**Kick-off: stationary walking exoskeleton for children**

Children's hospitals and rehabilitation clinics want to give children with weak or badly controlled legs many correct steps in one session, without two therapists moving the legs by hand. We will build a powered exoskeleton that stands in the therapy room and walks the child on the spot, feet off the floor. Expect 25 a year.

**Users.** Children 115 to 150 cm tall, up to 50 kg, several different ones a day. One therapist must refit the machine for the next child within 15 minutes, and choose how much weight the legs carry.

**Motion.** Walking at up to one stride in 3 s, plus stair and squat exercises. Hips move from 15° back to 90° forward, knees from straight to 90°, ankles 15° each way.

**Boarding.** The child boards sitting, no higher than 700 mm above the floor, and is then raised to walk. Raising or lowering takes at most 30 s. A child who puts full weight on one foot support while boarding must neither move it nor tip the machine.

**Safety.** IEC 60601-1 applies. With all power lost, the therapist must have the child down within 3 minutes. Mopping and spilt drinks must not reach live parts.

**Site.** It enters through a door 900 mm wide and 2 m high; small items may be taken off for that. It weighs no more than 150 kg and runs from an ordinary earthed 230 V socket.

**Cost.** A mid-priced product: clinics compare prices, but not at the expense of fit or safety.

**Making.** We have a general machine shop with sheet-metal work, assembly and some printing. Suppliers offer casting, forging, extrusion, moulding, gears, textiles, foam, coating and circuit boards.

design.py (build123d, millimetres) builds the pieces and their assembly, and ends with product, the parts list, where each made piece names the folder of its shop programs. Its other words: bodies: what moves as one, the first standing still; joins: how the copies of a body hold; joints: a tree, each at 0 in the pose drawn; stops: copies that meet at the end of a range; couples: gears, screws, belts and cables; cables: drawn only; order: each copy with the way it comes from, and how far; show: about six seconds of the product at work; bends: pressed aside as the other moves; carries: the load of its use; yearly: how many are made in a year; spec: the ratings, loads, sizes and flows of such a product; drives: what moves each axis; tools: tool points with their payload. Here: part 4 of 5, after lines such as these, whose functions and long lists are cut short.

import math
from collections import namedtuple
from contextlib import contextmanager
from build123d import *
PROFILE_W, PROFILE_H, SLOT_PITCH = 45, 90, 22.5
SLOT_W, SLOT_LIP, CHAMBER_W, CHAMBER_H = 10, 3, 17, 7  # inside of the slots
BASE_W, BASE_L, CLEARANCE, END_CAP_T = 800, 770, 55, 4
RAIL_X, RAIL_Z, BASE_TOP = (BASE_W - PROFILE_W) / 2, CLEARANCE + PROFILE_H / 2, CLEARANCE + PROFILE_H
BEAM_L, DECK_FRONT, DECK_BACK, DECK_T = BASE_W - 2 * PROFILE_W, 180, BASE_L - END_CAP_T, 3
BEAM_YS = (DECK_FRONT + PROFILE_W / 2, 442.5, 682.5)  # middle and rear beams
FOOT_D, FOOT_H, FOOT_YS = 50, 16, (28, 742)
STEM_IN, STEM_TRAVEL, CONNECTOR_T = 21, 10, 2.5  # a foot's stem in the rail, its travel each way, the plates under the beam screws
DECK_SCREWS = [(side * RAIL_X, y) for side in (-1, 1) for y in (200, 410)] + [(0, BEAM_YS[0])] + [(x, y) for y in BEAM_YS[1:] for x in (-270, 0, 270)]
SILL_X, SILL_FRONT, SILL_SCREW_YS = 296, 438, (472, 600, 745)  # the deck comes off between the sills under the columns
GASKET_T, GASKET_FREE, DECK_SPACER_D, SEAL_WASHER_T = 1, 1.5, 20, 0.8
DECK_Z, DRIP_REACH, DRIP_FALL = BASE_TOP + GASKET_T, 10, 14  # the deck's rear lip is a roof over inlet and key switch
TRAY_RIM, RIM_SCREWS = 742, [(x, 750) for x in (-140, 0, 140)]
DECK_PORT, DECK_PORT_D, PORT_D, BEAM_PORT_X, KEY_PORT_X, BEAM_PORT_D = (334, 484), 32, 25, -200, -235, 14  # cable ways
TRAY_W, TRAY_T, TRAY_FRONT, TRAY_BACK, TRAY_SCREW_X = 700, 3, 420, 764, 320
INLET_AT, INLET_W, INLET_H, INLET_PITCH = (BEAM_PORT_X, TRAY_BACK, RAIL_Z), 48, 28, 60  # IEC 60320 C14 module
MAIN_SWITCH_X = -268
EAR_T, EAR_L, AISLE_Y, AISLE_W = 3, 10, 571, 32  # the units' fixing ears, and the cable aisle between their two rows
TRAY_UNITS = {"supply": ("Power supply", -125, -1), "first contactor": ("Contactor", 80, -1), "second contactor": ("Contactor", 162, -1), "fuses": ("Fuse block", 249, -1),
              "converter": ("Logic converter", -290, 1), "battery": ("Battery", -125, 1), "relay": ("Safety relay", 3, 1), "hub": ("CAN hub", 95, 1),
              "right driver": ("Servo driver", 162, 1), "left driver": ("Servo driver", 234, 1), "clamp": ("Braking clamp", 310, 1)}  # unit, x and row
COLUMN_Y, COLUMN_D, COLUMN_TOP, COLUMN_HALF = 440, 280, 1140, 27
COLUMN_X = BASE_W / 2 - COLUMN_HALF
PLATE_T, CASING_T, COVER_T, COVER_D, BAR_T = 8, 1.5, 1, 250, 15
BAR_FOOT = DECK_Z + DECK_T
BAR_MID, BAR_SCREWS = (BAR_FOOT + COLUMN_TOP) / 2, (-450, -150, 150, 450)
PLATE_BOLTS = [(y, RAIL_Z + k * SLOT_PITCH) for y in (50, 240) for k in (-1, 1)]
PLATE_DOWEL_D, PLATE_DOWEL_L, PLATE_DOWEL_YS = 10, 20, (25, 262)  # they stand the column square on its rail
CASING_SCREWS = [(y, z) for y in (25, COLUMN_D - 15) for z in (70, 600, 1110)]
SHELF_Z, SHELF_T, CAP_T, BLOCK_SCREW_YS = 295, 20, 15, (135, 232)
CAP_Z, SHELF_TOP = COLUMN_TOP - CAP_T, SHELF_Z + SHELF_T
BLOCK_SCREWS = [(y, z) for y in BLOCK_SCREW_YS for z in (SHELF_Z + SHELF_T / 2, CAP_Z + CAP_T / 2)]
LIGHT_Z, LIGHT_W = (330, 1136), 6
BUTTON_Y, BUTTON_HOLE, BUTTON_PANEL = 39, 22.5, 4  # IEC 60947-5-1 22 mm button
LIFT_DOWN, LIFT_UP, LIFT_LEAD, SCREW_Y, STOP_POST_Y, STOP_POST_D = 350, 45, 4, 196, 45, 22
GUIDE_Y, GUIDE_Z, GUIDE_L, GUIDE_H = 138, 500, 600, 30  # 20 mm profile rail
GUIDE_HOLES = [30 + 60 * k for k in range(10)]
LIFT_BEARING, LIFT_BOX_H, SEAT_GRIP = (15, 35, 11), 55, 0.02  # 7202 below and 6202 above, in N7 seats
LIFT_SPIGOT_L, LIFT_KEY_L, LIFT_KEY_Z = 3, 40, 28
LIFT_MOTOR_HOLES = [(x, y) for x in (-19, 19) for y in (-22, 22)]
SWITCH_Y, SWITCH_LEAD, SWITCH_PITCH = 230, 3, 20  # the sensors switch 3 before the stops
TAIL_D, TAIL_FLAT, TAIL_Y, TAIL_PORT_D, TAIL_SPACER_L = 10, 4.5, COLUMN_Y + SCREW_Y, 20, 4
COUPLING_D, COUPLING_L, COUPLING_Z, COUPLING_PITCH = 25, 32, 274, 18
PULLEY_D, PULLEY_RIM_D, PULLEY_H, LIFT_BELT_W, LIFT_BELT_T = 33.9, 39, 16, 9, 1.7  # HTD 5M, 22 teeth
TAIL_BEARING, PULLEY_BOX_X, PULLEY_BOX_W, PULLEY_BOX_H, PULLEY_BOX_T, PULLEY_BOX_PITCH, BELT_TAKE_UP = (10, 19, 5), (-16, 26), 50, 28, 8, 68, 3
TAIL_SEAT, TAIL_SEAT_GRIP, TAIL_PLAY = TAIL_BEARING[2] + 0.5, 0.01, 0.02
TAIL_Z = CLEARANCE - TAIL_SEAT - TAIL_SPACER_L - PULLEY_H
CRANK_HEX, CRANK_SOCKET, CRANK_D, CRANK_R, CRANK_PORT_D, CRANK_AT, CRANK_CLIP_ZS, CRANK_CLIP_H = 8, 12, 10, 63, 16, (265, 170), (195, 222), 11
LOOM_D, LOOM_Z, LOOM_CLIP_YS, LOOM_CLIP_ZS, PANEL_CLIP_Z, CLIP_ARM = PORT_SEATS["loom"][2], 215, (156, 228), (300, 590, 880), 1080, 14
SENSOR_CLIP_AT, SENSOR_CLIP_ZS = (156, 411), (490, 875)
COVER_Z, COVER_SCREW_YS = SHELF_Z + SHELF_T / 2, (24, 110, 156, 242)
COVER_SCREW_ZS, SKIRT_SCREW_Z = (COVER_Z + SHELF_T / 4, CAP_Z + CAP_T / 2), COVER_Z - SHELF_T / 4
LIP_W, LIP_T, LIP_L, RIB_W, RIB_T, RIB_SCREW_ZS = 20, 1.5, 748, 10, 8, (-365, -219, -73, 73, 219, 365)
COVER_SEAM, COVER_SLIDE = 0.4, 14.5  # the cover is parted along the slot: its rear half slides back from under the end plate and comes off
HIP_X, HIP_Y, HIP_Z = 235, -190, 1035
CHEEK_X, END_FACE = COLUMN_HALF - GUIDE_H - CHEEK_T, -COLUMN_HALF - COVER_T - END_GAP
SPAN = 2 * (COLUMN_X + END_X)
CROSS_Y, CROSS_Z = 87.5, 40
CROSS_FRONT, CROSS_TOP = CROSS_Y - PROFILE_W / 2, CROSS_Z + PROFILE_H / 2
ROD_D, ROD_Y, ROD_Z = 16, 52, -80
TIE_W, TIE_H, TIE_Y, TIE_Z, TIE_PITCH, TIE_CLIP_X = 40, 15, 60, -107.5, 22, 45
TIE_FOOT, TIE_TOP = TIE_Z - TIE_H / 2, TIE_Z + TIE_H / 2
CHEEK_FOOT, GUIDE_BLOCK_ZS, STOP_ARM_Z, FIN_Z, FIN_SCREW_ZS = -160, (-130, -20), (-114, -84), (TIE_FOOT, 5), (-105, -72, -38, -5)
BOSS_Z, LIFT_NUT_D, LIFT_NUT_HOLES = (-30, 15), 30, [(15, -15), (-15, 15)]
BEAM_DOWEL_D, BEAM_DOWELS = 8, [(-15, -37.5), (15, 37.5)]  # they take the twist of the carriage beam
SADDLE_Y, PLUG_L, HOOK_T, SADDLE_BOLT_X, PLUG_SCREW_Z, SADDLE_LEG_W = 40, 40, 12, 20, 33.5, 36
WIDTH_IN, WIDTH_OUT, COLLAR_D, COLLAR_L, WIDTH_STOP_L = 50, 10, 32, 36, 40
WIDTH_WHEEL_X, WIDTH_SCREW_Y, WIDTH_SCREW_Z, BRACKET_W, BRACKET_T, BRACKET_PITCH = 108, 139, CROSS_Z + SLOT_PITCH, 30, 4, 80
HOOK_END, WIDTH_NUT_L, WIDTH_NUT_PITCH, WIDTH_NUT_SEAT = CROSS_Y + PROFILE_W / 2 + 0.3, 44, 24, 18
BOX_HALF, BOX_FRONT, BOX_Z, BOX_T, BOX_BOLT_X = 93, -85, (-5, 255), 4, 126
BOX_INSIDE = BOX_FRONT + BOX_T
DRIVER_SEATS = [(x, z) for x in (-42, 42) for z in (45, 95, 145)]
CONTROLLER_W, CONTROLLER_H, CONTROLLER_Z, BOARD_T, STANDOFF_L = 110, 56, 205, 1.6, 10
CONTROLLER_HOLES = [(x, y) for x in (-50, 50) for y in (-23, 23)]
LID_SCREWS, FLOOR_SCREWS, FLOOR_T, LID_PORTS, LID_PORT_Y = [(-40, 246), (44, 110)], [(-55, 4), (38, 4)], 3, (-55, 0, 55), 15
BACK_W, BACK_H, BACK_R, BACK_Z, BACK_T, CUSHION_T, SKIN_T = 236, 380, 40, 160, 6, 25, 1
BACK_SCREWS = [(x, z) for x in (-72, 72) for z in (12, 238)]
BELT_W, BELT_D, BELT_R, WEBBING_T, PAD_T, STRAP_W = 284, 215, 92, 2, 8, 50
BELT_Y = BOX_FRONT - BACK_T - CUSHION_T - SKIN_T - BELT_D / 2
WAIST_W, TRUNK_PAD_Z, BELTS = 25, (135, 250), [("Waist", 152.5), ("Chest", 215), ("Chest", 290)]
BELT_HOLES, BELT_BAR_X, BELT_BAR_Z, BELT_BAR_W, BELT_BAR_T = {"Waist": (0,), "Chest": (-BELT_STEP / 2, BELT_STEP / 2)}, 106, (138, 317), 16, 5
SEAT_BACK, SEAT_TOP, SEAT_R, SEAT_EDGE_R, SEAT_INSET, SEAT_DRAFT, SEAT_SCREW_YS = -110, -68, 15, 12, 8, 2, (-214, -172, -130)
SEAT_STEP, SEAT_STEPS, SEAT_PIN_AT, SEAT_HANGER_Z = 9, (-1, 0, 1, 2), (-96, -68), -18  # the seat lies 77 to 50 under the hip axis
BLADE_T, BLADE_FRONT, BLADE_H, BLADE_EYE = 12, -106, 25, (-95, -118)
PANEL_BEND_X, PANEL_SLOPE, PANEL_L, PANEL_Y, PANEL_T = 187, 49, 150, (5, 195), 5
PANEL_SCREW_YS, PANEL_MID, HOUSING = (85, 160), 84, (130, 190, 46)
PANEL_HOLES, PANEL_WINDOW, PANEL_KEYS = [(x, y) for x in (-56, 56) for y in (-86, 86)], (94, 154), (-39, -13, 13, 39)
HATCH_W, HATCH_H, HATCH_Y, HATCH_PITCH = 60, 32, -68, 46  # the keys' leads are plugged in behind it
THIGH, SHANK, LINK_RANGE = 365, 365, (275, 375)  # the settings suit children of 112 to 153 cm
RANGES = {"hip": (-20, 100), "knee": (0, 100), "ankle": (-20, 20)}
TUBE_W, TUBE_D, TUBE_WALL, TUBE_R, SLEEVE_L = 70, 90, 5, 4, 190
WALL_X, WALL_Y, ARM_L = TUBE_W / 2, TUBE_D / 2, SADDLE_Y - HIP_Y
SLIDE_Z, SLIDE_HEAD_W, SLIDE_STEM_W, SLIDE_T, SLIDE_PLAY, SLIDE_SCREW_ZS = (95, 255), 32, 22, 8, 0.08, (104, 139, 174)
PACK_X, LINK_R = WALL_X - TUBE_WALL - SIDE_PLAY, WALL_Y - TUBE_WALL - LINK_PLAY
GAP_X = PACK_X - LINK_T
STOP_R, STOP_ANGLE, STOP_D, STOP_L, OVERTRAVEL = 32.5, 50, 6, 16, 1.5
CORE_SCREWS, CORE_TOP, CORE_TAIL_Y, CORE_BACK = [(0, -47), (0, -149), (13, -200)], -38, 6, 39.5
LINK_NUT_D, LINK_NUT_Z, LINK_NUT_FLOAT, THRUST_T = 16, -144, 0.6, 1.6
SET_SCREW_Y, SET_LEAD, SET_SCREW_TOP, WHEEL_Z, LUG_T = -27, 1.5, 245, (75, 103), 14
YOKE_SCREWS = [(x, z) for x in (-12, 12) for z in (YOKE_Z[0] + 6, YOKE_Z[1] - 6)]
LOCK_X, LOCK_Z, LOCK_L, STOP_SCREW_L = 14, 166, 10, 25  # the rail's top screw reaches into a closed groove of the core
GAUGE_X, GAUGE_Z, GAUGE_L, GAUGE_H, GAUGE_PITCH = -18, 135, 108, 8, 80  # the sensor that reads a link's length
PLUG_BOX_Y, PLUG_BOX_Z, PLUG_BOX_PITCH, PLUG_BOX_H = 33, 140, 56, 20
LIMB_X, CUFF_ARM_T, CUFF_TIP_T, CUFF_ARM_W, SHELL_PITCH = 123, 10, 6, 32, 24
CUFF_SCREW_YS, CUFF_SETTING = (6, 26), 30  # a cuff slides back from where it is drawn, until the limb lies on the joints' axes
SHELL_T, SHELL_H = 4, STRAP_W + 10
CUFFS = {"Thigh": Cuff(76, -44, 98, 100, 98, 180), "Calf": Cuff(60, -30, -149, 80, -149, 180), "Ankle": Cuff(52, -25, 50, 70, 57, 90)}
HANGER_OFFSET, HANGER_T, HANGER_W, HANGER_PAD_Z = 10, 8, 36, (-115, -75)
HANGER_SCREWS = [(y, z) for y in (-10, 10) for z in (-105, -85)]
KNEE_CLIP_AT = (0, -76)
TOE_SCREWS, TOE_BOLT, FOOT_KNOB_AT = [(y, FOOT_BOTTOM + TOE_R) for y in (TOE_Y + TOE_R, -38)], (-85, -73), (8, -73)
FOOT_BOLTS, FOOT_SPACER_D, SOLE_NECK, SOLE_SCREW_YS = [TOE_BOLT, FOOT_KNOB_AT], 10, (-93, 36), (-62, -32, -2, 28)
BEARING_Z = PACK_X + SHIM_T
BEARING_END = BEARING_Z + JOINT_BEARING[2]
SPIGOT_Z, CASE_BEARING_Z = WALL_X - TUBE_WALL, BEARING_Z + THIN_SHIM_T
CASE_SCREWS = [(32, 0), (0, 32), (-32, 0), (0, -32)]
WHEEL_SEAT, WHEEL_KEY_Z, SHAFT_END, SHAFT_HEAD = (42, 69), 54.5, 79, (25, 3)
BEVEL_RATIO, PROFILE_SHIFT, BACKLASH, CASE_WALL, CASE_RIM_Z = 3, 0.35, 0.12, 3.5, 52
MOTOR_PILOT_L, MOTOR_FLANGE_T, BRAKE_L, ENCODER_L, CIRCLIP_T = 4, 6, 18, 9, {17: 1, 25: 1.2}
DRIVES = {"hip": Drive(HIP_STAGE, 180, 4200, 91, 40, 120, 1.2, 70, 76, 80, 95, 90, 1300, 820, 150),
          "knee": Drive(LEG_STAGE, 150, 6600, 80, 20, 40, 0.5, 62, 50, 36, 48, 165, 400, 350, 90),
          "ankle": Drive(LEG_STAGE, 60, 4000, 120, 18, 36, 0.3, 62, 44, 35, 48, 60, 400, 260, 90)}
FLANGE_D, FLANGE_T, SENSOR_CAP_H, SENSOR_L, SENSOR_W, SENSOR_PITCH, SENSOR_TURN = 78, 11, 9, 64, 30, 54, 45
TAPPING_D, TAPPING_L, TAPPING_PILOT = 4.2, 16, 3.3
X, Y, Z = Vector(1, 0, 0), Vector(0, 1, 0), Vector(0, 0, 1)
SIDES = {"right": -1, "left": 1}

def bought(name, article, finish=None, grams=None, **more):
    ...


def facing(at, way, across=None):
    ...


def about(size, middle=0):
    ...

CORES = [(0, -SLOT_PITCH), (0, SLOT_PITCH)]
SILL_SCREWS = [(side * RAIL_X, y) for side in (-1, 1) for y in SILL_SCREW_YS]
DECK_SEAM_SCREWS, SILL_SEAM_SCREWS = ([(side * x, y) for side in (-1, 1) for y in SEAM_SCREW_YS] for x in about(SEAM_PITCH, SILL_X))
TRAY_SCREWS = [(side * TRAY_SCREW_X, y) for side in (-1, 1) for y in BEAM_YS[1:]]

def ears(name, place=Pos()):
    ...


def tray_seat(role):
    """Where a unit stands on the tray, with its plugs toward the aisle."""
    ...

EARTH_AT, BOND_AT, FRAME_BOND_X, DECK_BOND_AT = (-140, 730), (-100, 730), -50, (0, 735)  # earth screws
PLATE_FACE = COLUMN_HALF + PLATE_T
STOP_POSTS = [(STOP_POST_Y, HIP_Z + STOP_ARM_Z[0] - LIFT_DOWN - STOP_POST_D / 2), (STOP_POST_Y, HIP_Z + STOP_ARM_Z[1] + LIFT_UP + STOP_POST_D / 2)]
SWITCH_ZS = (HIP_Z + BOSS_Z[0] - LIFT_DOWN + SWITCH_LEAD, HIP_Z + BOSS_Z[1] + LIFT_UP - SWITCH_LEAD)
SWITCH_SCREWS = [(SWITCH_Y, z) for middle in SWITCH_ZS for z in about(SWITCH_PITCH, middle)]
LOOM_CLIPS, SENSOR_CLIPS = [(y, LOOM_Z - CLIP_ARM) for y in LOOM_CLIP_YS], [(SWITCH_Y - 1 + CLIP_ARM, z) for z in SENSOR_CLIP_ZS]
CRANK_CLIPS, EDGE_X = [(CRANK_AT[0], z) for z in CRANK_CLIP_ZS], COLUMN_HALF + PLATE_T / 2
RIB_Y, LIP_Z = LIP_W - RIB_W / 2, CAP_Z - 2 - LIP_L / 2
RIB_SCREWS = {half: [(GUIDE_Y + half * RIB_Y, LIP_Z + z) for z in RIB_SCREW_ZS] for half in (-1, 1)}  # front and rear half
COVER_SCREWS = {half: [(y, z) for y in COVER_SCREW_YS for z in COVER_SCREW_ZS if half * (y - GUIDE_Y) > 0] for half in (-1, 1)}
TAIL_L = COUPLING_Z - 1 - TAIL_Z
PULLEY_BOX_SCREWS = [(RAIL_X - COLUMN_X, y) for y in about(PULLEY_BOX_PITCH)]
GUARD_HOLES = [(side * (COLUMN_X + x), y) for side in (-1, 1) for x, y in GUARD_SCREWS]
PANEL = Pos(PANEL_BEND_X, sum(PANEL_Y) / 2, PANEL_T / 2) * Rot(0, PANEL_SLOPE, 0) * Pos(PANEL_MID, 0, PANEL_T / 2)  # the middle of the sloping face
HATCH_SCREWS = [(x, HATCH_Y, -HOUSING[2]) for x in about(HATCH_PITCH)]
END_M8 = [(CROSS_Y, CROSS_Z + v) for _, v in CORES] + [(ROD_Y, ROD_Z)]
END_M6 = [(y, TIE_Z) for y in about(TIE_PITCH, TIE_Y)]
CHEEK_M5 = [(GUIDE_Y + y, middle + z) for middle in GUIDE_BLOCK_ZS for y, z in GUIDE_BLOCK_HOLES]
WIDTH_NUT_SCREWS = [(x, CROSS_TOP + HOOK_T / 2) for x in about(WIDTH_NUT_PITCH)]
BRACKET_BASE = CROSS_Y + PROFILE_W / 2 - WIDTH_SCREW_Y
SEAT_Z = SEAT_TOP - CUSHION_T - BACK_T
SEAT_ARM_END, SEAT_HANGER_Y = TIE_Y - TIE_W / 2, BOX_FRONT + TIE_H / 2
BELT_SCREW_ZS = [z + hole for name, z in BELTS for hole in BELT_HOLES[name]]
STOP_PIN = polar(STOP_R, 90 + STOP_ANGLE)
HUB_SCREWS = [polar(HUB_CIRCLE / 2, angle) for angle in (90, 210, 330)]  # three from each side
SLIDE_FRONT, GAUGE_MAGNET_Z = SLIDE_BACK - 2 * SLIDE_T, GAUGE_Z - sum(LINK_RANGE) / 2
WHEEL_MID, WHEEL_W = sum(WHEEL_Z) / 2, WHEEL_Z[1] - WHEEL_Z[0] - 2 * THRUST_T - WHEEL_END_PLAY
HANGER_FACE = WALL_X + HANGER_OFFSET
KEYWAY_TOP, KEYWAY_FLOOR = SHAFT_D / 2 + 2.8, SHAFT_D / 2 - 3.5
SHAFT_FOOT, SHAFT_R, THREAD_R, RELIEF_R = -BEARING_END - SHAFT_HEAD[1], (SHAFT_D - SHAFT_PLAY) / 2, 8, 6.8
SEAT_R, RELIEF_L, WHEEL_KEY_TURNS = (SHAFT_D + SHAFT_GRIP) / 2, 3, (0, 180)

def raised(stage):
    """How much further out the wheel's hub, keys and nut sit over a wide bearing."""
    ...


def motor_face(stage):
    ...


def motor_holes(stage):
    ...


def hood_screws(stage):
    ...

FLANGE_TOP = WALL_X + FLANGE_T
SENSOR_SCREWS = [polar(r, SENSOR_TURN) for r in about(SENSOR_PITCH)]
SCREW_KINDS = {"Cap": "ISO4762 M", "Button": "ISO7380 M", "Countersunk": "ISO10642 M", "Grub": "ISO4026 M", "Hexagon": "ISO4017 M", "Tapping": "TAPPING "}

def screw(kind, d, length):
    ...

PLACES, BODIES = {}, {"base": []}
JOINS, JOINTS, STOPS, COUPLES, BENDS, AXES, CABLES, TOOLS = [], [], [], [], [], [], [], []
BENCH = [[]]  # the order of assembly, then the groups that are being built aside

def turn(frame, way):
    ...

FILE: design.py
def xyz(vector):
    return [round(v, 5) + 0.0 for v in Vector(vector)]


def spot(frame, *point):
    return xyz((frame * Pos(*point)).position)


def copy_of(name, body, place):
    PLACES.setdefault(name, []).append(place)
    BODIES.setdefault(body, []).append(f"{name}-{len(PLACES[name])}")
    return BODIES[body][-1]


def step(copies, way, travel):
    BENCH[-1].append({"put": copies, **({"path": [xyz(move) for move in way]} if isinstance(way, list) else {"from": xyz(way), "travel": travel})})


def put(name, body, place, way=Z, travel=100, **joins):
    copy = copy_of(name, body, place)
    step([copy], way, travel)
    JOINS.extend([copy, other, kind] for kind, other in joins.items())
    return copy


def thread_on(name, body, place, *straps):
    copy = copy_of(name, body, place)
    BENCH[-1].append({"put": [copy], "along": straps[0]})
    JOINS.extend([copy, strap, "press"] for strap in straps)  # the webbing doubles back through the buckle, which grips it under pull
    return copy


def put_all(copies, way, travel):
    names = [copy_of(*copy) for copy in copies]
    step(names, way, travel)
    return names


def screws(kind, d, length, body, frame, points, way, travel=None, path=None):
    """Screws whose heads bear at points of frame and face way."""
    name = f"{kind} screw {'' if kind == 'Tapping' else 'M'}{d}x{length}"
    bought(name, f"{SCREW_KINDS[kind]}{d}x{length}")(lambda: screw(kind, d, length))
    return put_all([(name, body, frame * facing(p, way)) for p in points], path or turn(frame, way), travel or length + 15)


def slot_nuts(size, body, frame, points, way, along, travel):
    """Nuts that slide into a profile from its end; points lie on the face that looks way."""
    ordered = sorted(points, key=lambda p: Vector(p).dot(along))
    return [put(f"Slot nut M{size}", body, frame * facing(p, way, along), along, travel) for p in ordered]


def earth_screw(seat):
    put("Earth tag", "base", seat, turn(seat, Z), 30)
    put("Toothed washer", "base", seat * Pos(0, 0, 1), turn(seat, Z), 30)
    screws("Button", 4, 8, "base", seat, [(0, 0, 1.5)], Z)


def clip(d, body, seat):
    put(f"Cable clip {d}", body, seat, turn(seat, Z), 30)
    screws("Button", 4, 8, body, seat, [(0, 0, 2)], Z)


def bearing(use, fixed, moving, place, way, travel):
    return put_all([(f"{use} bearing outer ring", fixed, place), (f"{use} bearing inner ring", moving, place)], way, travel)


@contextmanager
def group(name, way, travel=0):
    BENCH.append([])
    yield
    steps = BENCH.pop()
    BENCH[-1].append({"group": name, "steps": steps})
    step(["@" + name], way, travel)


def cable(d, *points, finish="black rubber"):
    """points: body, frame, point and heading in that frame."""
    CABLES.append({"d": d, "finish": finish, "through": [[body, spot(frame, *at), xyz(turn(frame, Vector(way).normalized()))] for body, frame, at, way in points]})


WORLD, CARRIAGE = Pos(), Pos(0, COLUMN_Y, HIP_Z)
COLUMNS = {hand: Pos(side * COLUMN_X, COLUMN_Y, 0) for hand, side in SIDES.items()}


def side_rail(side):
    x = side * RAIL_X
    rail = put("Side rail", "base", facing((x, END_CAP_T, RAIL_Z), Y, -X), -Y, BASE_L + 20)
    slot_nuts(6, "base", WORLD, [(u, y, BASE_TOP) for u, y in DECK_SCREWS + SILL_SCREWS if u == x], Z, Y, BASE_L)
    slot_nuts(8, "base", WORLD, [(side * BASE_W / 2, COLUMN_Y + y, z) for y, z in PLATE_BOLTS], X * side, Y, BASE_L)
    for size, ys in ((10, FOOT_YS[:1]), (6, about(PULLEY_BOX_PITCH, TAIL_Y)), (10, FOOT_YS[1:])):
        slot_nuts(size, "base", WORLD, [(x, y, CLEARANCE) for y in ys], -Z, Y, BASE_L)
    return rail


def fit_strips(side, rail):
    """They cover the key holes, and go in once the beam screws are tight."""
    x, start = side * RAIL_X, END_CAP_T + 0.5
    for name, way in (("Rail strip", side), ("Toe strip", -side)):
        for k in (-1, 0, 1):
            put(name, "base", facing((x + way * PROFILE_W / 2, start, RAIL_Z + k * SLOT_PITCH), Y, Z * way), X * way, 20, snap=rail)
    put("Toe strip", "base", facing((x, start, BASE_TOP), Y, -X), Z, 20, snap=rail)


def sealed_screws(points):
    put_all([("Sealing washer", "base", Pos(x, y, BAR_FOOT)) for x, y in points], Z, 20)
    screws("Button", 4, 10, "base", Pos(0, 0, BAR_FOOT + SEAL_WASHER_T), points, Z)


def fit_sills(rail):
    put("Deck gasket", "base", Pos(0, 0, BASE_TOP), glue=rail)
    put_all([("Deck spacer", "base", Pos(x, y, BASE_TOP)) for x, y in DECK_SCREWS + SILL_SCREWS], Z, 20)
    for hand, side in SIDES.items():
        sill = put("Sill", "base", Pos(0, 0, DECK_Z + DECK_T * (side < 0)) * Rot(0, 90 - 90 * side, 0))
        put(f"Entry plate {hand}", "base", Pos(side * DECK_PORT[0], DECK_PORT[1], DECK_Z), Z, 20, snap=sill)
    screws("Button", 6, 12, "base", Pos(0, 0, BAR_FOOT), SILL_SCREWS, Z)
    put_all([(name, "base", Pos(x, 0, BASE_TOP)) for name in ("Seam strap", "Rear seam strap") for x in about(2 * SILL_X)], -Z, 100)
    sealed_screws(SILL_SEAM_SCREWS)


def fit_base():
    rails = {-1: side_rail(-1)}
    for k, y in enumerate(BEAM_YS[::-1]):
        with group(f"beam {k + 1}", -Y, BASE_L):
            front = y == BEAM_YS[0]
            beam_copy = put("Front beam" if front else "Rear beam", "base", facing((0, y, RAIL_Z), X, Y))
            slot_nuts(6, "base", WORLD, [(u, v, BASE_TOP) for u, v in DECK_SCREWS if v == y], Z, X, BEAM_L)
            slot_nuts(6, "base", WORLD, [(u, v, CLEARANCE) for u, v in TRAY_SCREWS if v == y], -Z, X, BEAM_L)
            if y == BEAM_YS[-1]:
                for x in (BEAM_PORT_X, KEY_PORT_X):
                    put("Beam bush", "base", facing((x, y + PROFILE_W / 2, RAIL_Z), Y, Z), Y, 60, snap=beam_copy)
                bond = (FRAME_BOND_X, y + PROFILE_W / 2, RAIL_Z)
                slot_nuts(4, "base", WORLD, [bond], Y, X, BEAM_L)
                put("Slot washer", "base", facing(bond, Y, X), Y, 30)
                earth_screw(facing(bond, Y, X) * Pos(0, 0, 1))
            for row in (-1, 0, 1) * front:
                put("Beam strip", "base", facing((0.5 - BEAM_L / 2, DECK_FRONT, RAIL_Z + row * SLOT_PITCH), X, Z), -Y, 20, snap=beam_copy)
            for side in (-1, 1):
                for _, v in CORES:
                    seat = facing((side * (BEAM_L / 2 + SLOT_LIP), y, RAIL_Z + v), X * side, Y)
                    with group(f"connector {len(PLACES.get('Connector plate', [])) + 1}", X * side, 40):
                        put("Connector plate", "base", seat)
                        screws("Button", 8, 25, "base", seat, [(0, 0, CONNECTOR_T)], Z)
    rails[1] = side_rail(1)
    for side, rail in rails.items():
        fit_strips(side, rail)
        for y, way in ((END_CAP_T, -Y), (DECK_BACK, Y)):
            put("End cap", "base", facing((side * RAIL_X, y, RAIL_Z), way, X), way, 30, press=rail)  # its pegs have crush ribs
    for k, at in enumerate(Pos(side * RAIL_X, y) for side in (-1, 1) for y in FOOT_YS):
        with group(f"levelling foot {k + 1}", -Z, 30):
            put_all([("Foot pad", "base", at), ("Foot stem", "base", at)], Z, 50)
            put("Foot nut", "base", at * Pos(0, 0, CLEARANCE - 5), Z, 30)
    fit_sills(rails[1])
    floor = Pos(0, 0, CLEARANCE)
    with group("electrical tray", -Z, 120):
        put("Tray", "base", floor)
        seats = [(name, floor * tray_seat(role)) for role, (name, *_) in TRAY_UNITS.items()]
        put_all([(name, "base", seat) for name, seat in seats], Z, 120)
        screws("Button", 3, 6, "base", Pos(0, 0, EAR_T), [p for name, seat in seats for p in ears(name, seat)], Z)
        for at in (EARTH_AT, BOND_AT):
            earth_screw(floor * Pos(*at))
        inlet = facing(INLET_AT, Y, X)
        put("Mains inlet", "base", inlet, Y, 60)
        screws("Button", 3, 6, "base", inlet, [(x, 0, EAR_T) for x in about(INLET_PITCH)], Z)
        put("Main switch", "base", facing((MAIN_SWITCH_X, TRAY_BACK, RAIL_Z), Y, X), Y, 60)
        put("Button nut", "base", facing((MAIN_SWITCH_X, TRAY_BACK - TRAY_T, RAIL_Z), -Y, X), -Y, 40)
    screws("Button", 6, 12, "base", floor, [(x, y, -TRAY_T) for x, y in TRAY_SCREWS], -Z)


def fit_deck():
    """The deck is the lid of the electrical bay, and slides in last."""
    under = facing((*DECK_BOND_AT, DECK_Z), -Z, X)
    with group("deck", [Z * (DRIP_FALL + 4), Y * -BASE_L]):
        put("Deck", "base", Pos(0, 0, DECK_Z))
        sealed_screws([DECK_BOND_AT])
        for name, z in (("Toothed washer", 0), ("Earth tag", 0.5), ("Earth nut", 1.5)):
            put(name, "base", under * Pos(0, 0, z), -Z, 20)
    screws("Button", 6, 12, "base", Pos(0, 0, BAR_FOOT), DECK_SCREWS, Z)
    sealed_screws(DECK_SEAM_SCREWS + RIM_SCREWS)


def fit_cheek(hand, side, rotor):
    """The part of the carriage that runs inside a column, with its guide blocks and lift screw."""
    at, out, handed, seat = COLUMNS[hand] * Pos(0, 0, HIP_Z), X * side, Rot(0, 0, 90 - 90 * side), COLUMNS[hand] * Pos(0, SCREW_Y, SHELF_TOP)
    cheek = put(f"Carriage cheek {hand}", "carriage", at)
    put_all([("Guide block", "carriage", at * Pos(side * COLUMN_HALF, GUIDE_Y, z) * handed) for z in GUIDE_BLOCK_ZS], out, 60)
    screws("Cap", 5, 12, "carriage", at, [(side * (CHEEK_X + 5.5), y, z) for y, z in CHEEK_M5], -out, 50)
    flange = at * Pos(0, SCREW_Y, BOSS_Z[0]) * Rot(0, 0, 45 - 45 * side)
    pair = put_all([("Lift screw", rotor, seat * handed), ("Lift nut", "carriage", flange)], -Z, 260)
    screws("Cap", 5, 20, "carriage", flange, [(x, y, -10) for x, y in LIFT_NUT_HOLES], -Z)
    put("Lift key", rotor, seat * handed * Pos(KEYWAY_FLOOR, 0, LIFT_KEY_Z), out, 30)
    COUPLES.append({"follows": rotor, "drive": "lift", "ratio": -360 / LIFT_LEAD, "between": pair, "unit": True})
    return cheek


def fit_cover(hand, side, half):
    """The front half goes on at the bench. The rear half goes on last, and comes off with the carriage in place, let down on its stops."""
    at, out, skin_x, rear = COLUMNS[hand], X * side, -side * (COLUMN_HALF + COVER_T), half > 0
    seat = at * Pos(-side * COLUMN_HALF, GUIDE_Y, LIP_Z)
    with group(f"{hand} {'rear' if rear else 'front'} cover", [Y * COVER_SLIDE, out * -35, Y * 150] if rear else -out, 100):
        put(*((f"Column cover {hand}", "base", at) if rear else ("Front cover", "base", at * Pos((2 * COLUMN_HALF + COVER_T) * (side < 0), 0, 0))))
        BENDS.append([put("Slot lip", "base", seat * Pos(side * LIP_T / 2, 0, 0) * Rot(0, 0, 90 - 90 * half), out), f"Carriage cheek {hand}-1"])
        put("Slot rib", "base", seat * Pos(side * (LIP_T + RIB_T / 2), half * RIB_Y, 0), out)
        screws("Button", 3, 8, "base", at, [(skin_x, y, z) for y, z in RIB_SCREWS[half]], -out)
    screws("Button", 4, 8, "base", at, [(skin_x, y, z) for y, z in COVER_SCREWS[half]], -out)


def fit_skirt(hand, side):
    put(f"Column skirt {hand}", "base", COLUMNS[hand], [X * -side * 25, Z * 6, X * -side * 75])
    screws("Button", 4, 8, "base", COLUMNS[hand], [(-side * (COLUMN_HALF + COVER_T), y, SKIRT_SCREW_Z) for y in COVER_SCREW_YS], X * -side)


def fit_lift_belt():
    """A tail shaft leads each lift screw down through the side rail. The belt goes on with the carriage level."""
    tails = {f"{hand} lift screw": Pos(side * COLUMN_X, TAIL_Y) * Rot(0, 0, 90 - 90 * side) for hand, side in SIDES.items()}
    for rotor, at in tails.items():
        under, coupling = at * Pos(0, 0, CLEARANCE), at * Pos(0, 0, COUPLING_Z)
        with group(f"{rotor} pulley housing", -Z, 40):
            housing = put("Pulley housing", "base", under)
            JOINS.append([bearing("Tail", "base", rotor, under * Pos(0, 0, -TAIL_SEAT), Z, 20)[0], housing, "press"])
        screws("Button", 6, 16, "base", under, [(x, y, -PULLEY_BOX_T) for x, y in PULLEY_BOX_SCREWS], -Z)
        put("Tail coupling", rotor, coupling, [Z * -COUPLING_L, turn(at, X * -60)])
        seal = put("Tail seal", rotor, at * Pos(0, 0, BAR_FOOT - 0.5), [Z * 20, turn(at, X * -60)])
        JOINS.append([seal, put("Tail shaft", rotor, at * Pos(0, 0, TAIL_Z), -Z, TAIL_L + 10), "press"])
        screws("Grub", 5, 8, rotor, coupling, [(-TAIL_FLAT - 8, 0, z) for z in about(COUPLING_PITCH)], -X)
        put("Tail spacer", rotor, at * Pos(0, 0, TAIL_Z + PULLEY_H), -Z, 40)
    with group("lift belt", -Z, 40):
        pulleys = put_all([("Lift pulley", rotor, at * Pos(0, 0, TAIL_Z)) for rotor, at in tails.items()], Z, 40)
        belt = copy_of("Lift belt", "base", Pos(0, TAIL_Y, TAIL_Z + PULLEY_H / 2))
        BENCH[-1].append({"put": [belt], "in_place": "wound"})
    for rotor, at in tails.items():
        screws("Grub", 5, 8, rotor, at, [(-TAIL_FLAT - 8, 0, TAIL_Z + PULLEY_H / 2)], -X)
    guard = Pos(0, TAIL_Y, CLEARANCE - PULLEY_BOX_H)
    put("Belt guard", "base", guard, -Z, 30)
    screws("Button", 4, 8, "base", guard, [(x, y, -COVER_T) for x, y in GUARD_HOLES], -Z)
    COUPLES.append({"follows": "right lift screw", "drive": "left lift screw", "between": pulleys, "belt": belt})


def stow_tools():
    """Crank and spare saddle hang behind the right column."""
    at = COLUMNS["right"]
    seats = [at * facing((-COLUMN_HALF, y, z), X, Z) for y, z in CRANK_CLIPS]
    clips = put_all([("Crank clip", "base", seat) for seat in seats], X, 30)
    screws("Button", 4, 8, "base", at, [(2 - COLUMN_HALF, y, z) for y, z in CRANK_CLIPS], X)
    crank = put("Hand crank", "base", at * Pos(CRANK_CLIP_H - COLUMN_HALF, *CRANK_AT), X, 40)
    JOINS.extend([crank, holder, "snap"] for holder in clips)
    eye = at * facing((-EDGE_X, COLUMN_D + BLADE_T / 2, LOOM_CLIP_ZS[1]), X, Y)
    build_seat("Small seat", "base", eye * Pos(0, -BLADE_EYE[0], -BLADE_EYE[1]), Y)
    put("Stowage knob", "base", eye * facing((BLADE_T / 2, 0, 0), X), Y, 40)


def fit_column(hand, side):
    """A column is built and run on the bench, then dowelled and bolted to its rail."""
    at, out, handed, rotor = COLUMNS[hand], X * side, Rot(0, 0, 90 - 90 * side), f"{hand} lift screw"
    outside = lambda points: [(side * PLATE_FACE, y, z) for y, z in points]
    with group(f"{hand} column", out, 120):
        plate = put(f"Column plate {hand}", "base", at)
        for point in outside((y, RAIL_Z) for y in PLATE_DOWEL_YS):
            put("Column dowel", "base", at * facing(point, -out), out, 30, press=plate)
        bar = put("Front bar", "base", at * Pos(0, BAR_T / 2, BAR_MID) * Rot(0, 90 - 90 * side, 0), -out)
        screws("Countersunk", 5, 20, "base", at, outside((BAR_T / 2, BAR_MID + z) for z in BAR_SCREWS), out)
        put("Light strip", "base", at * Pos(-side * (COLUMN_HALF + COVER_T), 6, LIGHT_Z[0]) * handed, -out, glue=bar)
        guide = at * Pos(side * COLUMN_HALF, GUIDE_Y, GUIDE_Z) * handed
        put("Guide rail", "base", guide, -out)
        screws("Cap", 5, 16, "base", guide, [(-9, 0, z) for z in GUIDE_HOLES], -X)
        with group(f"{hand} lift drive", -out, 100):
            seat = at * Pos(0, SCREW_Y, SHELF_TOP)
            shelf = put("Motor shelf", "base", at * Pos(0, 0, SHELF_Z))
            JOINS.append([bearing("Lift", "base", rotor, seat * Pos(0, 0, -LIFT_SPIGOT_L - LIFT_BEARING[2]), Z, 30)[0], shelf, "press"])
            motor = put_all([("Lift gearmotor", "base", seat), ("Lift output", rotor, seat * handed)], Z, 30)
            screws("Cap", 5, 20, "base", seat, [(x, y, 8 - SHELF_T) for x, y in LIFT_MOTOR_HOLES], -Z)
        screws("Countersunk", 6, 20, "base", at, outside(p for p in BLOCK_SCREWS if p[1] < CAP_Z), out)
        with group(f"{hand} cheek", Z, 860):
            cheek = fit_cheek(hand, side, rotor)
        posts = put_all([("Stop post", "base", at * facing((side * COLUMN_HALF, y, z), -out)) for y, z in STOP_POSTS], -out, 100)
        screws("Countersunk", 8, 20, "base", at, outside(STOP_POSTS), out)
        put_all([("Limit sensor", "base", at * Pos(side * COLUMN_HALF, SWITCH_Y, z) * handed) for z in SWITCH_ZS], -out, 80)
        screws("Cap", 3, 20, "base", at, [(side * (COLUMN_HALF - 14), y, z) for y, z in SWITCH_SCREWS], -out)
        with group(f"{hand} column cap", Z, 80):
            cap = put("Column cap", "base", at * Pos(0, 0, CAP_Z))
            JOINS.append([bearing("Steady", "base", rotor, at * Pos(0, SCREW_Y, CAP_Z), -Z, 30)[0], cap, "press"])
            put("Crank plug", "base", at * Pos(0, SCREW_Y, COLUMN_TOP), Z, 20, snap=cap)
            put("Stop button", "base", at * Pos(0, BUTTON_Y, COLUMN_TOP))
            put("Button nut", "base", at * Pos(0, BUTTON_Y, COLUMN_TOP - BUTTON_PANEL - 6), -Z)
        screws("Countersunk", 6, 20, "base", at, outside(p for p in BLOCK_SCREWS if p[1] > CAP_Z), out)
        clip(4, "base", at * facing((side * COLUMN_HALF, *SENSOR_CLIP_AT), -out, Z))
        for y, z in SENSOR_CLIPS:
            clip(4, "base", at * facing((side * COLUMN_HALF, y, z), -out, -Y))
        if hand == "left":
            for y, z in LOOM_CLIPS:
                clip(LOOM_D, "base", at * facing((COLUMN_HALF, y, z), -X, Z))
            for z in (*LOOM_CLIP_ZS, PANEL_CLIP_Z):
                clip(LOOM_D if z in LOOM_CLIP_ZS else 4, "base", at * facing((EDGE_X, COLUMN_D, z), Y, -X))
        fit_cover(hand, side, -1)
    screws("Countersunk", 8, 16, "base", at, outside(PLATE_BOLTS), out)
    put("Column casing", "base", at * Pos(side * (PLATE_FACE + CASING_T / 2), 0, 0), out, 30)
    screws("Button", 4, 8, "base", at, [(side * (PLATE_FACE + CASING_T), y, z) for y, z in CASING_SCREWS], out)
    JOINTS.append({"name": rotor, "type": "hinge", "on": "base", "moves": rotor, "at": spot(seat, 0, 0, 0), "axis": xyz(Z)})
    STOPS.extend({"joint": "lift", "at": end, "between": [cheek, post]} for end, post in zip((-LIFT_DOWN, LIFT_UP), posts))
    return motor


def fit_thumbwheel(body, axle, way):
    """A setting screw with its wheel, which comes from way and runs between two thrust washers."""
    with group(body, way, 100):
        wheel = put("Thumbwheel", body, axle)
        for end in (-1, 1):
            put("Thrust washer", body, axle * facing((0, 0, end * WHEEL_W / 2), Z * end), turn(axle, Z * end), 10)
    spindle = put("Setting screw", body, axle, turn(axle, Z), 150)
    put("Wheel pin", body, axle * facing((-15, 0, 0), X), way, 50, press=wheel)
    return spindle


def fit_saddle(hand, side, beam_copy):
    """A thumbwheel behind the beam runs the saddle to the child's width; its four screws then clamp it."""
    at, body, wheel_body, x, out = CARRIAGE, f"{hand} hip arm", f"{hand} width thumbwheel", side * HIP_X, X * side
    bolts, stop_x = about(2 * SADDLE_BOLT_X, x), side * (HIP_X + WALL_X + WIDTH_OUT + WIDTH_STOP_L / 2)
    axle = at * facing((side * WIDTH_WHEEL_X, WIDTH_SCREW_Y, WIDTH_SCREW_Z), out, Z * -side)
    feet = [(u, WIDTH_SCREW_Y + BRACKET_BASE, WIDTH_SCREW_Z) for u in about(BRACKET_PITCH, side * WIDTH_WHEEL_X)]
    slot_nuts(6, "carriage", at, feet, Y, out, SPAN / 2)
    put("Width bracket", "carriage", axle, Y)
    screws("Button", 6, 12, "carriage", at * Pos(0, BRACKET_T, 0), feet, Y, 60)
    spindle = fit_thumbwheel(wheel_body, axle * Rot(0, 0, 90), Y)
    put("Slot bar", body, at * facing((x, CROSS_FRONT, WIDTH_SCREW_Z), -Y, X), out, SPAN / 2)
    put("Slot bar", body, at * facing((x, CROSS_Y, CROSS_TOP), Z, X), out, SPAN / 2)
    slot_nuts(6, "carriage", at, [(stop_x, CROSS_Y, CROSS_TOP)], Z, out, SPAN / 2)
    saddle = put("Hip saddle", body, at * Pos(x, 0, 0), -Y)
    screws("Cap", 8, 25, body, at, [(u, SADDLE_Y + 8, WIDTH_SCREW_Z) for u in bolts], -Y)
    screws("Button", 8, 20, body, at, [(u, CROSS_Y, CROSS_TOP + HOOK_T) for u in bolts], Z)
    nut = put("Width nut", body, at * Pos(x, 0, 0), out, 130)
    screws("Cap", 5, 30, body, at, [(x + u, HOOK_END + WIDTH_NUT_SEAT, z) for u, z in WIDTH_NUT_SCREWS], Y, 70)
    stop = put("Width stop", "carriage", at * Pos(stop_x, CROSS_Y, CROSS_TOP))
    screws("Button", 6, 20, "carriage", at, [(stop_x, CROSS_Y, CROSS_TOP + HOOK_T)], Z)
    name = f"{hand} hip width"
    JOINTS.append({"name": name, "type": "slide", "on": "carriage", "moves": body, "at": spot(at, x, ROD_Y, ROD_Z), "axis": xyz(out),
                   "range": [-WIDTH_IN, WIDTH_OUT], "holds_by": [saddle, beam_copy]})
    JOINTS.append({"name": wheel_body, "type": "hinge", "on": "carriage", "moves": wheel_body, "at": spot(axle, 0, 0, 0), "axis": xyz(out),
                   "range": [-WIDTH_OUT * 360 / SET_LEAD, WIDTH_IN * 360 / SET_LEAD]})
    COUPLES.append({"follows": name, "drive": wheel_body, "ratio": -SET_LEAD / 360, "between": [nut, spindle]})
    STOPS.extend([{"joint": name, "at": WIDTH_OUT, "between": [saddle, stop]}, {"joint": name, "at": -WIDTH_IN, "between": [saddle, "Control box-1"]}])

def fit_carriage():
    """The cross frame is built on the bench and lowered onto the two fins."""
    at = CARRIAGE
    with group("carriage", Z, 300):
        beam_copy = put("Carriage beam", "carriage", at * facing((0, CROSS_Y, CROSS_Z), X, Y))
        slot_nuts(8, "carriage", at, BOX_BOLTS, -Y, X, SPAN)
        slot_nuts(4, "carriage", at, BEAM_CLIPS, Y, X, SPAN)
        for point in BEAM_CLIPS:
            put("Slot washer", "carriage", at * facing(point, Y), Y, 30)
            clip(LOOM_D, "carriage", at * facing(point, Y, -Z) * Pos(0, 0, 1))
        for hand, side in SIDES.items():
            fit_saddle(hand, side, beam_copy)
        put("Width rod", "carriage", at * facing((0, ROD_Y, ROD_Z), X), X, SPAN + 20)
        for hand, side in SIDES.items():
            column, out = COLUMNS[hand] * Pos(0, 0, HIP_Z), X * side
            collar = at * facing((side * (HIP_X + SADDLE_LEG_W / 2 + WIDTH_OUT + COLLAR_L / 2), ROD_Y, ROD_Z), out, Y)
            put("Width collar", "carriage", collar, out, 120)
            screws("Grub", 6, 8, "carriage", collar, [(ROD_D / 2 + 8, 0, 0)], X)
            end = put(f"End plate {hand}", "carriage", column, out, 60)
            for u, v in BEAM_DOWELS:
                put("Beam dowel", "carriage", column * facing((side * END_FACE, CROSS_Y + u, CROSS_Z + v), -out), out, 50, press=end)
            screws("Cap", 8, 25, "carriage", column, [(side * (END_FACE - 9), y, z) for y, z in END_M8], out)
        put("Tie bar", "carriage", at * facing((0, TIE_Y, TIE_Z), X, Y), -Y, 120)
        for side in (-1, 1):
            screws("Cap", 6, 25, "carriage", at, [(side * (COLUMN_X + END_FACE - 7), y, z) for y, z in END_M6], X * side)
            clip(14, "carriage", at * facing((side * TIE_CLIP_X, TIE_Y, TIE_FOOT), -Z, X * side))
    for side in (-1, 1):
        screws("Cap", 6, 20, "carriage", at, [(side * SPAN / 2, GUIDE_Y, z) for z in FIN_SCREW_ZS], X * -side)


def build_seat(name, body, at, way):
    under, up = at * Pos(0, 0, SEAT_Z), turn(at, Z)
    with group(name.lower(), way, 100):
        put("Seat blade", body, at)
        plate = put(f"{name} plate", body, under, up)
        screws("Countersunk", 4, 16, body, under, [(0, y, BACK_T) for y in SEAT_SCREW_YS], Z)
        put(f"{name} cushion", body, under, up, glue=plate)
    return plate


def fit_seat():
    at = CARRIAGE
    with group("seat hanger", [Z * -120, Y * -300]):
        put("Seat arm", "carriage", at * facing((0, SEAT_ARM_END, TIE_Z), -Y, X))
        put("Seat hanger", "carriage", at * Pos(0, SEAT_HANGER_Y, 0))
        screws("Button", 6, 30, "carriage", at, [(x, SEAT_HANGER_Y, TIE_FOOT) for x in about(TIE_PITCH)], -Z)
    screws("Cap", 6, 55, "carriage", at, [(x, SEAT_ARM_END + TIE_W, TIE_Z) for x in about(TIE_PITCH)], Y)
    screws("Button", 6, 20, "carriage", at, [(x, BOX_FRONT + TIE_H, SEAT_HANGER_Z) for x in about(TIE_PITCH)], Y)
    plate = build_seat("Seat", "carriage", at, -Y)
    put("Seat knob", "carriage", at * facing((TIE_W / 2, *SEAT_PIN_AT), X), X, TIE_W + 10)
    TOOLS.append({"on": plate, "at": spot(at, 0, BELT_Y, BACK_Z), "payload_kg": 50})


BEAM_CLIPS = [(x, CROSS_Y + PROFILE_W / 2, CROSS_Z - SLOT_PITCH) for x in (100, 250)]
BOX_BOLTS = [(x, CROSS_FRONT, CROSS_Z + v) for x in about(2 * BOX_BOLT_X) for _, v in CORES]


def fit_backrest():
    at = CARRIAGE
    with group("backrest", -Y, 150):
        box = put("Control box", "carriage", at)
        for x, z in CONTROLLER_HOLES:
            put("Standoff", "carriage", at * facing((x, BOX_FRONT, CONTROLLER_Z + z), Y), -Y, 20, press=box)
        back = at * facing((0, BOX_FRONT, BACK_Z), -Y, X)
        plate = put("Back plate", "carriage", back, -Y)
        screws("Button", 6, 10, "carriage", at, [(x, BOX_INSIDE, z) for x, z in BACK_SCREWS], Y)
        seats = [at * facing((x, BOX_INSIDE, z), Y, -X) for x, z in DRIVER_SEATS]
        put_all([("Servo driver", "carriage", seat) for seat in seats], Y, 170)
        screws("Button", 3, 6, "carriage", Pos(0, EAR_T, 0), [p for seat in seats for p in ears("Servo driver", seat)], Y)
        board = at * facing((0, BOX_FRONT + STANDOFF_L, CONTROLLER_Z), Y, -X)
        put("Controller board", "carriage", board, Y, 170)
        screws("Button", 3, 6, "carriage", board, [(x, y, BOARD_T) for x, y in CONTROLLER_HOLES], Z)
        floor = put("Control floor", "carriage", at, -Z, 40)
        for side in (-1, 1):
            screws("Tapping", TAPPING_D, TAPPING_L, "carriage", at, [(side * BOX_HALF, y, z) for y, z in FLOOR_SCREWS], X * side)
        for x in LID_PORTS:
            put("Grommet", "carriage", at * Pos(x, LID_PORT_Y, BOX_Z[0]), -Z, 20, snap=floor)
        put("Back cushion", "carriage", back * Pos(0, 0, BACK_T), -Y, glue=plate)
        put("Back cover", "carriage", back, -Y, glue=plate)
        halves = []
        for side in (-1, 1):
            halves.append([put(f"{name} belt", "carriage", at * Pos(0, BELT_Y, z) * Rot(0, 90 - 90 * side, 0), X * side, 60) for name, z in BELTS])
            put("Belt bar", "carriage", at * Pos(side * BELT_BAR_X, BOX_FRONT + WEBBING_T + BELT_BAR_T / 2, 0), Z, 200)
            holes = [(side * BELT_BAR_X, BOX_FRONT + 2 * WEBBING_T + BELT_BAR_T, z) for z in BELT_SCREW_ZS]
            put_all([("Belt washer", "carriage", at * facing(hole, Y)) for hole in holes], Y, 20)
            screws("Button", 5, 16, "carriage", at * Pos(0, 1, 0), holes, Y)
        for (name, z), *ends in zip(BELTS, *halves):
            thread_on(f"{name} buckle", "carriage", at * facing((0, BELT_Y - BELT_D / 2, z), -Y, X), *ends)
        put("Trunk pad", "carriage", at * Pos(0, BELT_Y, sum(TRUNK_PAD_Z) / 2) * Rot(0, 0, 180), Z, 260, glue=halves[0][1])  # self-adhesive hook-and-loop tape
    screws("Cap", 8, 12, "carriage", at * Pos(0, -BOX_T, 0), BOX_BOLTS, -Y)
    put("Control lid", "carriage", at, Z, 280)
    for side in (-1, 1):
        screws("Tapping", TAPPING_D, TAPPING_L, "carriage", at, [(side * BOX_HALF, y, z) for y, z in LID_SCREWS], X * side)


def fit_panel():
    at = COLUMNS["left"] * Pos(0, 0, COLUMN_TOP)
    face, under = at * PANEL, at * PANEL * Pos(0, 0, -PANEL_T)
    with group("control panel", Z, 200):
        put("Panel bracket", "base", at)
        housing = put("Panel housing", "base", under, turn(face, -Z))
        put("Touch panel", "base", face, turn(face, Z))
        screws("Tapping", TAPPING_D, 19, "base", face, [(x, y, 3) for x, y in PANEL_HOLES], Z)
        for x in PANEL_KEYS:
            put("Panel key", "base", under * facing((x, -HOUSING[1] / 2, -14), -Y), -Y, 20, snap=housing)
        put("Panel hatch", "base", under * Pos(0, HATCH_Y, -HOUSING[2] - CASING_T), turn(face, -Z), 20)
        screws("Tapping", TAPPING_D, TAPPING_L, "base", under * Pos(0, 0, -CASING_T), HATCH_SCREWS, -Z)
    screws("Button", 6, 16, "base", at, [(0, y, PANEL_T) for y in PANEL_SCREW_YS], Z)


def outward(link, side):
    """The frame of the joint module on that side of a link."""
    return link * facing((0, 0, 0), X * side, Y * side)


def fit_pack(joint, body, link, side):
    """The two bright plates of a link or foot, on their hub and blue core."""
    foot = joint == "ankle"
    put("Hub", body, outward(link, side))
    for hand, way in SIDES.items():
        plate = link * Pos(way * GAP_X, 0, 0) * Rot(0, 0, 0 if foot else 90 - 90 * way)
        put({"hip": "Thigh plate", "knee": "Shank plate", "ankle": f"Foot cheek {hand}"}[joint], body, plate, X * way, 40)
        if way < 0:
            core = put("Toe block" if foot else "Link core", body, link, X)
            if foot:
                put_all([("Foot spacer", body, link * facing((-GAP_X, y, z), X)) for y, z in FOOT_BOLTS], X, 60)
            else:
                put("Link nut", body, link * facing((0, SET_SCREW_Y, LINK_NUT_Z), X, Z), X)
                put("Magnet", body, link * facing((GAUGE_X, CORE_BACK, GAUGE_MAGNET_Z), -Y), turn(link, Y), 20, press=core)
        for length, holes in ((12, HUB_SCREWS), (20, TOE_SCREWS if foot else CORE_SCREWS)):
            screws("Countersunk", 5, length, body, link, [(way * PACK_X, y, z) for y, z in holes], X * way)
    return core


def fit_joint(joint, hand, side, fixed, moving, fork, angle, flexion):
    """A driven joint in the fork of a tube. angle: how far the next link is turned about x."""
    name, drive, stage, title = f"{hand} {joint}", DRIVES[joint], DRIVES[joint].stage, joint.title()
    link, out, up, pinion_body = fork * Rot(angle, 0, 0), X * side, turn(fork, Z), f"{hand} {joint} pinion"
    case, flange, shaft = outward(fork, side), outward(fork, -side), outward(link, side)
    with group(f"{name} plates", turn(link, -Z), 120):
        core = fit_pack(joint, moving, link, side)
    tube = [copy for copy in BODIES[fixed] if copy.startswith(("Sleeve", "Hip arm"))][0]
    for way in (-1, 1):
        put("Stop pin", fixed, fork * facing((way * (WALL_X + (STOP_L - TUBE_WALL) / 2), *STOP_PIN), X * -way), X * way, 25, press=tube)
    put("Bearing flange", fixed, flange, -out, 40)
    screws("Cap", 5, 10, fixed, flange, [(x, y, FLANGE_TOP - 6) for x, y in CASE_SCREWS], Z)
    with group(f"{name} shaft", -out, 125):
        spindle = put(f"{stage.axle} shaft", moving, shaft)
        holder = put("Magnet holder", moving, shaft * Pos(0, 0, SHAFT_FOOT), -out, 20, glue=spindle)
        put("Magnet", moving, shaft * Pos(0, 0, SHAFT_FOOT), -out, 20, glue=holder)
        JOINS.append([bearing("Joint", fixed, moving, shaft * Pos(0, 0, -BEARING_END), out, 120)[1], spindle, "press"])
        put("Shim", moving, shaft * Pos(0, 0, -BEARING_Z), out, 120)
        put("Hub key", moving, shaft * Pos(KEYWAY_FLOOR, 0, 0), turn(shaft, X), 30)
    put("Shim", moving, shaft * Pos(0, 0, PACK_X), out, 60)
    put("Thin shim", moving, shaft * Pos(0, 0, BEARING_Z), out, 60)
    with group(f"{name} gear case", out, 60):
        housing = put(stage.case, fixed, case)
        JOINS.append([bearing(stage.axle, fixed, moving, shaft * Pos(0, 0, CASE_BEARING_Z), out, 30)[0], housing, "press"])
    screws("Countersunk", 5, 10, fixed, case, [(x, y, BEARING_END) for x, y in CASE_SCREWS], Z)
    for key in (shaft * Rot(0, 0, round_by) for round_by in WHEEL_KEY_TURNS):
        put("Wheel key", moving, key * Pos(KEYWAY_FLOOR, 0, WHEEL_KEY_Z + raised(stage)), [turn(key, X * 6), out * 60])
    wheel = put(f"{stage.gear} wheel", moving, shaft * Pos(0, 0, stage.apex_z) * Rot(180, 0, 0), out, 70)
    put("Shaft nut", moving, shaft * Pos(0, 0, WHEEL_SEAT[1] + raised(stage)), out, 40)
    apex, face, (journal, _, width) = case * facing((0, 0, stage.apex_z), Y, X), motor_face(stage), stage.bearing
    rotor = apex * Rot(0, 0, side * angle * BEVEL_RATIO + 180 + 180 / stage.teeth)
    with group(pinion_body, [up * (face - 20), out * 80]):
        pinion = put(f"{stage.gear} pinion", pinion_body, rotor)
        JOINS.append([bearing(f"{stage.gear} pinion", fixed, pinion_body, rotor * Pos(0, 0, stage.bearing_y), up, 40)[1], pinion, "press"])
        put(f"Circlip {journal}", pinion_body, rotor * Pos(0, 0, stage.bearing_y + width), up, 20, snap=pinion)
    stack = [("gearhead", 0), ("motor", drive.gear_l), ("brake", drive.gear_l + drive.motor_l), ("encoder", drive.gear_l + drive.motor_l + BRAKE_L)]
    with group(f"{name} gearmotor", [up * (stage.shaft_l + 3), out * 80]):
        stator = [(f"{title} {part}", fixed, apex * Pos(0, 0, face + y) * Rot(0, 0, 90 + 90 * side)) for part, y in stack]
        unit = put_all([*stator, (f"{title} output", pinion_body, rotor * Pos(0, 0, face))], up, 50)
    screws("Cap", 5, 16, fixed, apex, [(x, y, face + MOTOR_FLANGE_T) for x, y in motor_holes(stage)], Z, 200)
    put(stage.hood, fixed, case, out, 70)
    screws("Button", 3, 8, fixed, case, [(x, y, stage.outside[-1][0]) for x, y in hood_screws(stage)], Z)
    sensor = flange * Pos(0, 0, FLANGE_TOP)
    put("Sensor board", fixed, sensor * Rot(0, 0, SENSOR_TURN + 90 + (90 if joint == "hip" else -90) * side), -out, 25)
    put("Sensor cap", fixed, sensor, -out, 25)
    screws("Button", 3, 16, fixed, sensor, [(x, y, SENSOR_CAP_H) for x, y in SENSOR_SCREWS], Z)
    sense = 1 if joint == "knee" else -1
    JOINTS.append({"name": name, "type": "hinge", "on": fixed, "moves": moving, "at": spot(fork, 0, 0, 0), "axis": xyz(X * sense), "range": [end - flexion for end in RANGES[joint]]})
    JOINTS.append({"name": pinion_body, "type": "hinge", "on": fixed, "moves": pinion_body, "at": spot(apex, 0, 0, stage.bearing_y + width / 2), "axis": xyz(up)})
    COUPLES.append({"follows": pinion_body, "drive": name, "ratio": side * sense * BEVEL_RATIO, "between": [pinion, wheel]})
    AXES.append({"joint": name, "by": [unit[0], unit[-1]], "rated": drive.rated, "peak": drive.peak, "speed": drive.speed, "brake": True})
    return link, core


def fit_sleeve(name, lower, link, length, core):
    """The black half of a link, which a thumbwheel runs along the bright half."""
    fork, wheel_body = link * Pos(0, 0, -length), f"{name} thumbwheel"
    up, back, axle = turn(fork, Z), turn(fork, Y), fork * Pos(0, SET_SCREW_Y, WHEEL_MID) * Rot(0, 0, 90)
    with group(f"{name} sleeve", -up, 130):
        put("Sleeve", lower, fork)
        yoke = put("Yoke", lower, fork, up, 150)
        screws("Countersunk", 4, 12, lower, fork, [(x, -WALL_Y, z) for x, z in YOKE_SCREWS], -Y)
        spindle = fit_thumbwheel(wheel_body, axle, -back)
        put("Slide rail", lower, fork, up, 150)
        screws("Countersunk", 6, 20, lower, fork, [(0, WALL_Y, z) for z in SLIDE_SCREW_ZS[:-1]], Y)
    stop, = screws("Countersunk", 6, STOP_SCREW_L, lower, fork, [(0, WALL_Y, SLIDE_SCREW_ZS[-1])], Y)
    lock = put("Lock knob", lower, fork * facing((LOCK_X, CORE_BACK + LOCK_L, LOCK_Z), Y), back, 35)  # it clamps the core's lip onto the rail's head
    gauge = fork * facing((GAUGE_X, WALL_Y, GAUGE_Z), Y, Z)
    put("Length sensor", lower, gauge, back, 30)
    screws("Button", 3, 12, lower, gauge, [(x, 0, GAUGE_H) for x in about(GAUGE_PITCH)], Z)
    nut, (short, long) = f"Link nut-{len(PLACES['Link nut'])}", (end - length for end in LINK_RANGE)
    JOINTS.append({"name": f"{name} length", "type": "slide", "on": name, "moves": lower, "at": spot(fork, 0, 0, LOCK_Z), "axis": xyz(-up), "range": [short, long], "holds_by": [lock, core]})  # the self-locking setting screw bears the load, and the knob takes up the play
    JOINTS.append({"name": wheel_body, "type": "hinge", "on": lower, "moves": wheel_body, "at": spot(axle, 0, 0, 0), "axis": xyz(up), "range": [-long * 360 / SET_LEAD, -short * 360 / SET_LEAD]})
    COUPLES.append({"follows": f"{name} length", "drive": wheel_body, "ratio": -SET_LEAD / 360, "between": [nut, spindle]})
    STOPS.extend([{"joint": f"{name} length", "at": short, "between": [yoke, core]}, {"joint": f"{name} length", "at": long, "between": [stop, core]}])
    return fork


def fit_cuff(name, hand, side, body, frame, offset=0):
    """offset: how far from the sleeve's wall the arm is seated."""
    cuff, back, opening = CUFFS[name], turn(frame, Y), Rot(0, 0, CUFFS[name].buckle * side)  # strap and pad open at the buckle
    limb, arm = frame * Pos(-side * LIMB_X, cuff.y, cuff.z), frame * Pos(-side * offset, 0, cuff.arm_z) * Rot(0, 90 + 90 * side, 0)
    seats = [arm * facing((WALL_X, y, 0), X) for y in CUFF_SCREW_YS]
    put_all([("Thread insert", body, seat) for seat in seats], X * -side, 20)
    put("Cuff arm", body, arm, back, 100)
    put_all([("Cuff washer", body, seat * Pos(0, 0, CUFF_ARM_T)) for seat in seats], X * -side, 30)
    screws("Hexagon", 5, 16, body, arm, [(WALL_X + CUFF_ARM_T + 1, y, 0) for y in CUFF_SCREW_YS], X)
    with group(f"{hand} {name.lower()} cuff", -back, 150):
        shell = put(f"{name} shell", body, limb)
        strap = copy_of(f"{name} strap", body, limb * opening)
        BENCH[-1].append({"put": [strap], "in_place": "threaded"})
        JOINS.append([strap, shell, "glue"])  # the tunnel takes the pull; self-adhesive hook-and-loop tape keeps the strap from sliding round
        thread_on("Cuff buckle", body, limb * opening * facing((0, cuff.r, 0), Y, X), strap)
        put(f"{name} pad", body, limb * Pos(0, -SHELL_T / 2, 0) * opening, turn(frame, Z), 120, glue=shell)  # self-adhesive hook-and-loop tape
    screws("Tapping", TAPPING_D, TAPPING_L, body, arm, [(x - offset, WALL_Y + CUFF_TIP_T, 0) for x in about(SHELL_PITCH, LIMB_X)], Y)


def dress_leg(hand, side, knee, ankle):
    shank, below_knee = f"{hand} shank", ankle * Pos(0, 0, SHANK)
    fit_cuff("Thigh", hand, side, f"{hand} thigh sleeve", knee)
    put("Calf hanger", shank, below_knee * Rot(0, 0, 90 + 90 * side), X * -side, 40)
    screws("Cap", 5, 16, shank, below_knee, [(-side * (HANGER_FACE - 5), y, z) for y, z in HANGER_SCREWS], X * -side)
    fit_cuff("Calf", hand, side, shank, below_knee, HANGER_OFFSET)
    fit_cuff("Ankle", hand, side, f"{hand} shank sleeve", ankle)
    clip(10, shank, below_knee * facing((side * PACK_X, *KNEE_CLIP_AT), X * side, Z))
    for body, fork in ((f"{hand} thigh sleeve", knee), (f"{hand} shank sleeve", ankle)):
        box = outward(fork, side) * Pos(side * PLUG_BOX_Y, PLUG_BOX_Z, WALL_X)
        put("Plug box", body, box, X * side, 60)
        screws("Cap", 4, 25, body, box, [(0, y, PLUG_BOX_H) for y in about(PLUG_BOX_PITCH)], Z)
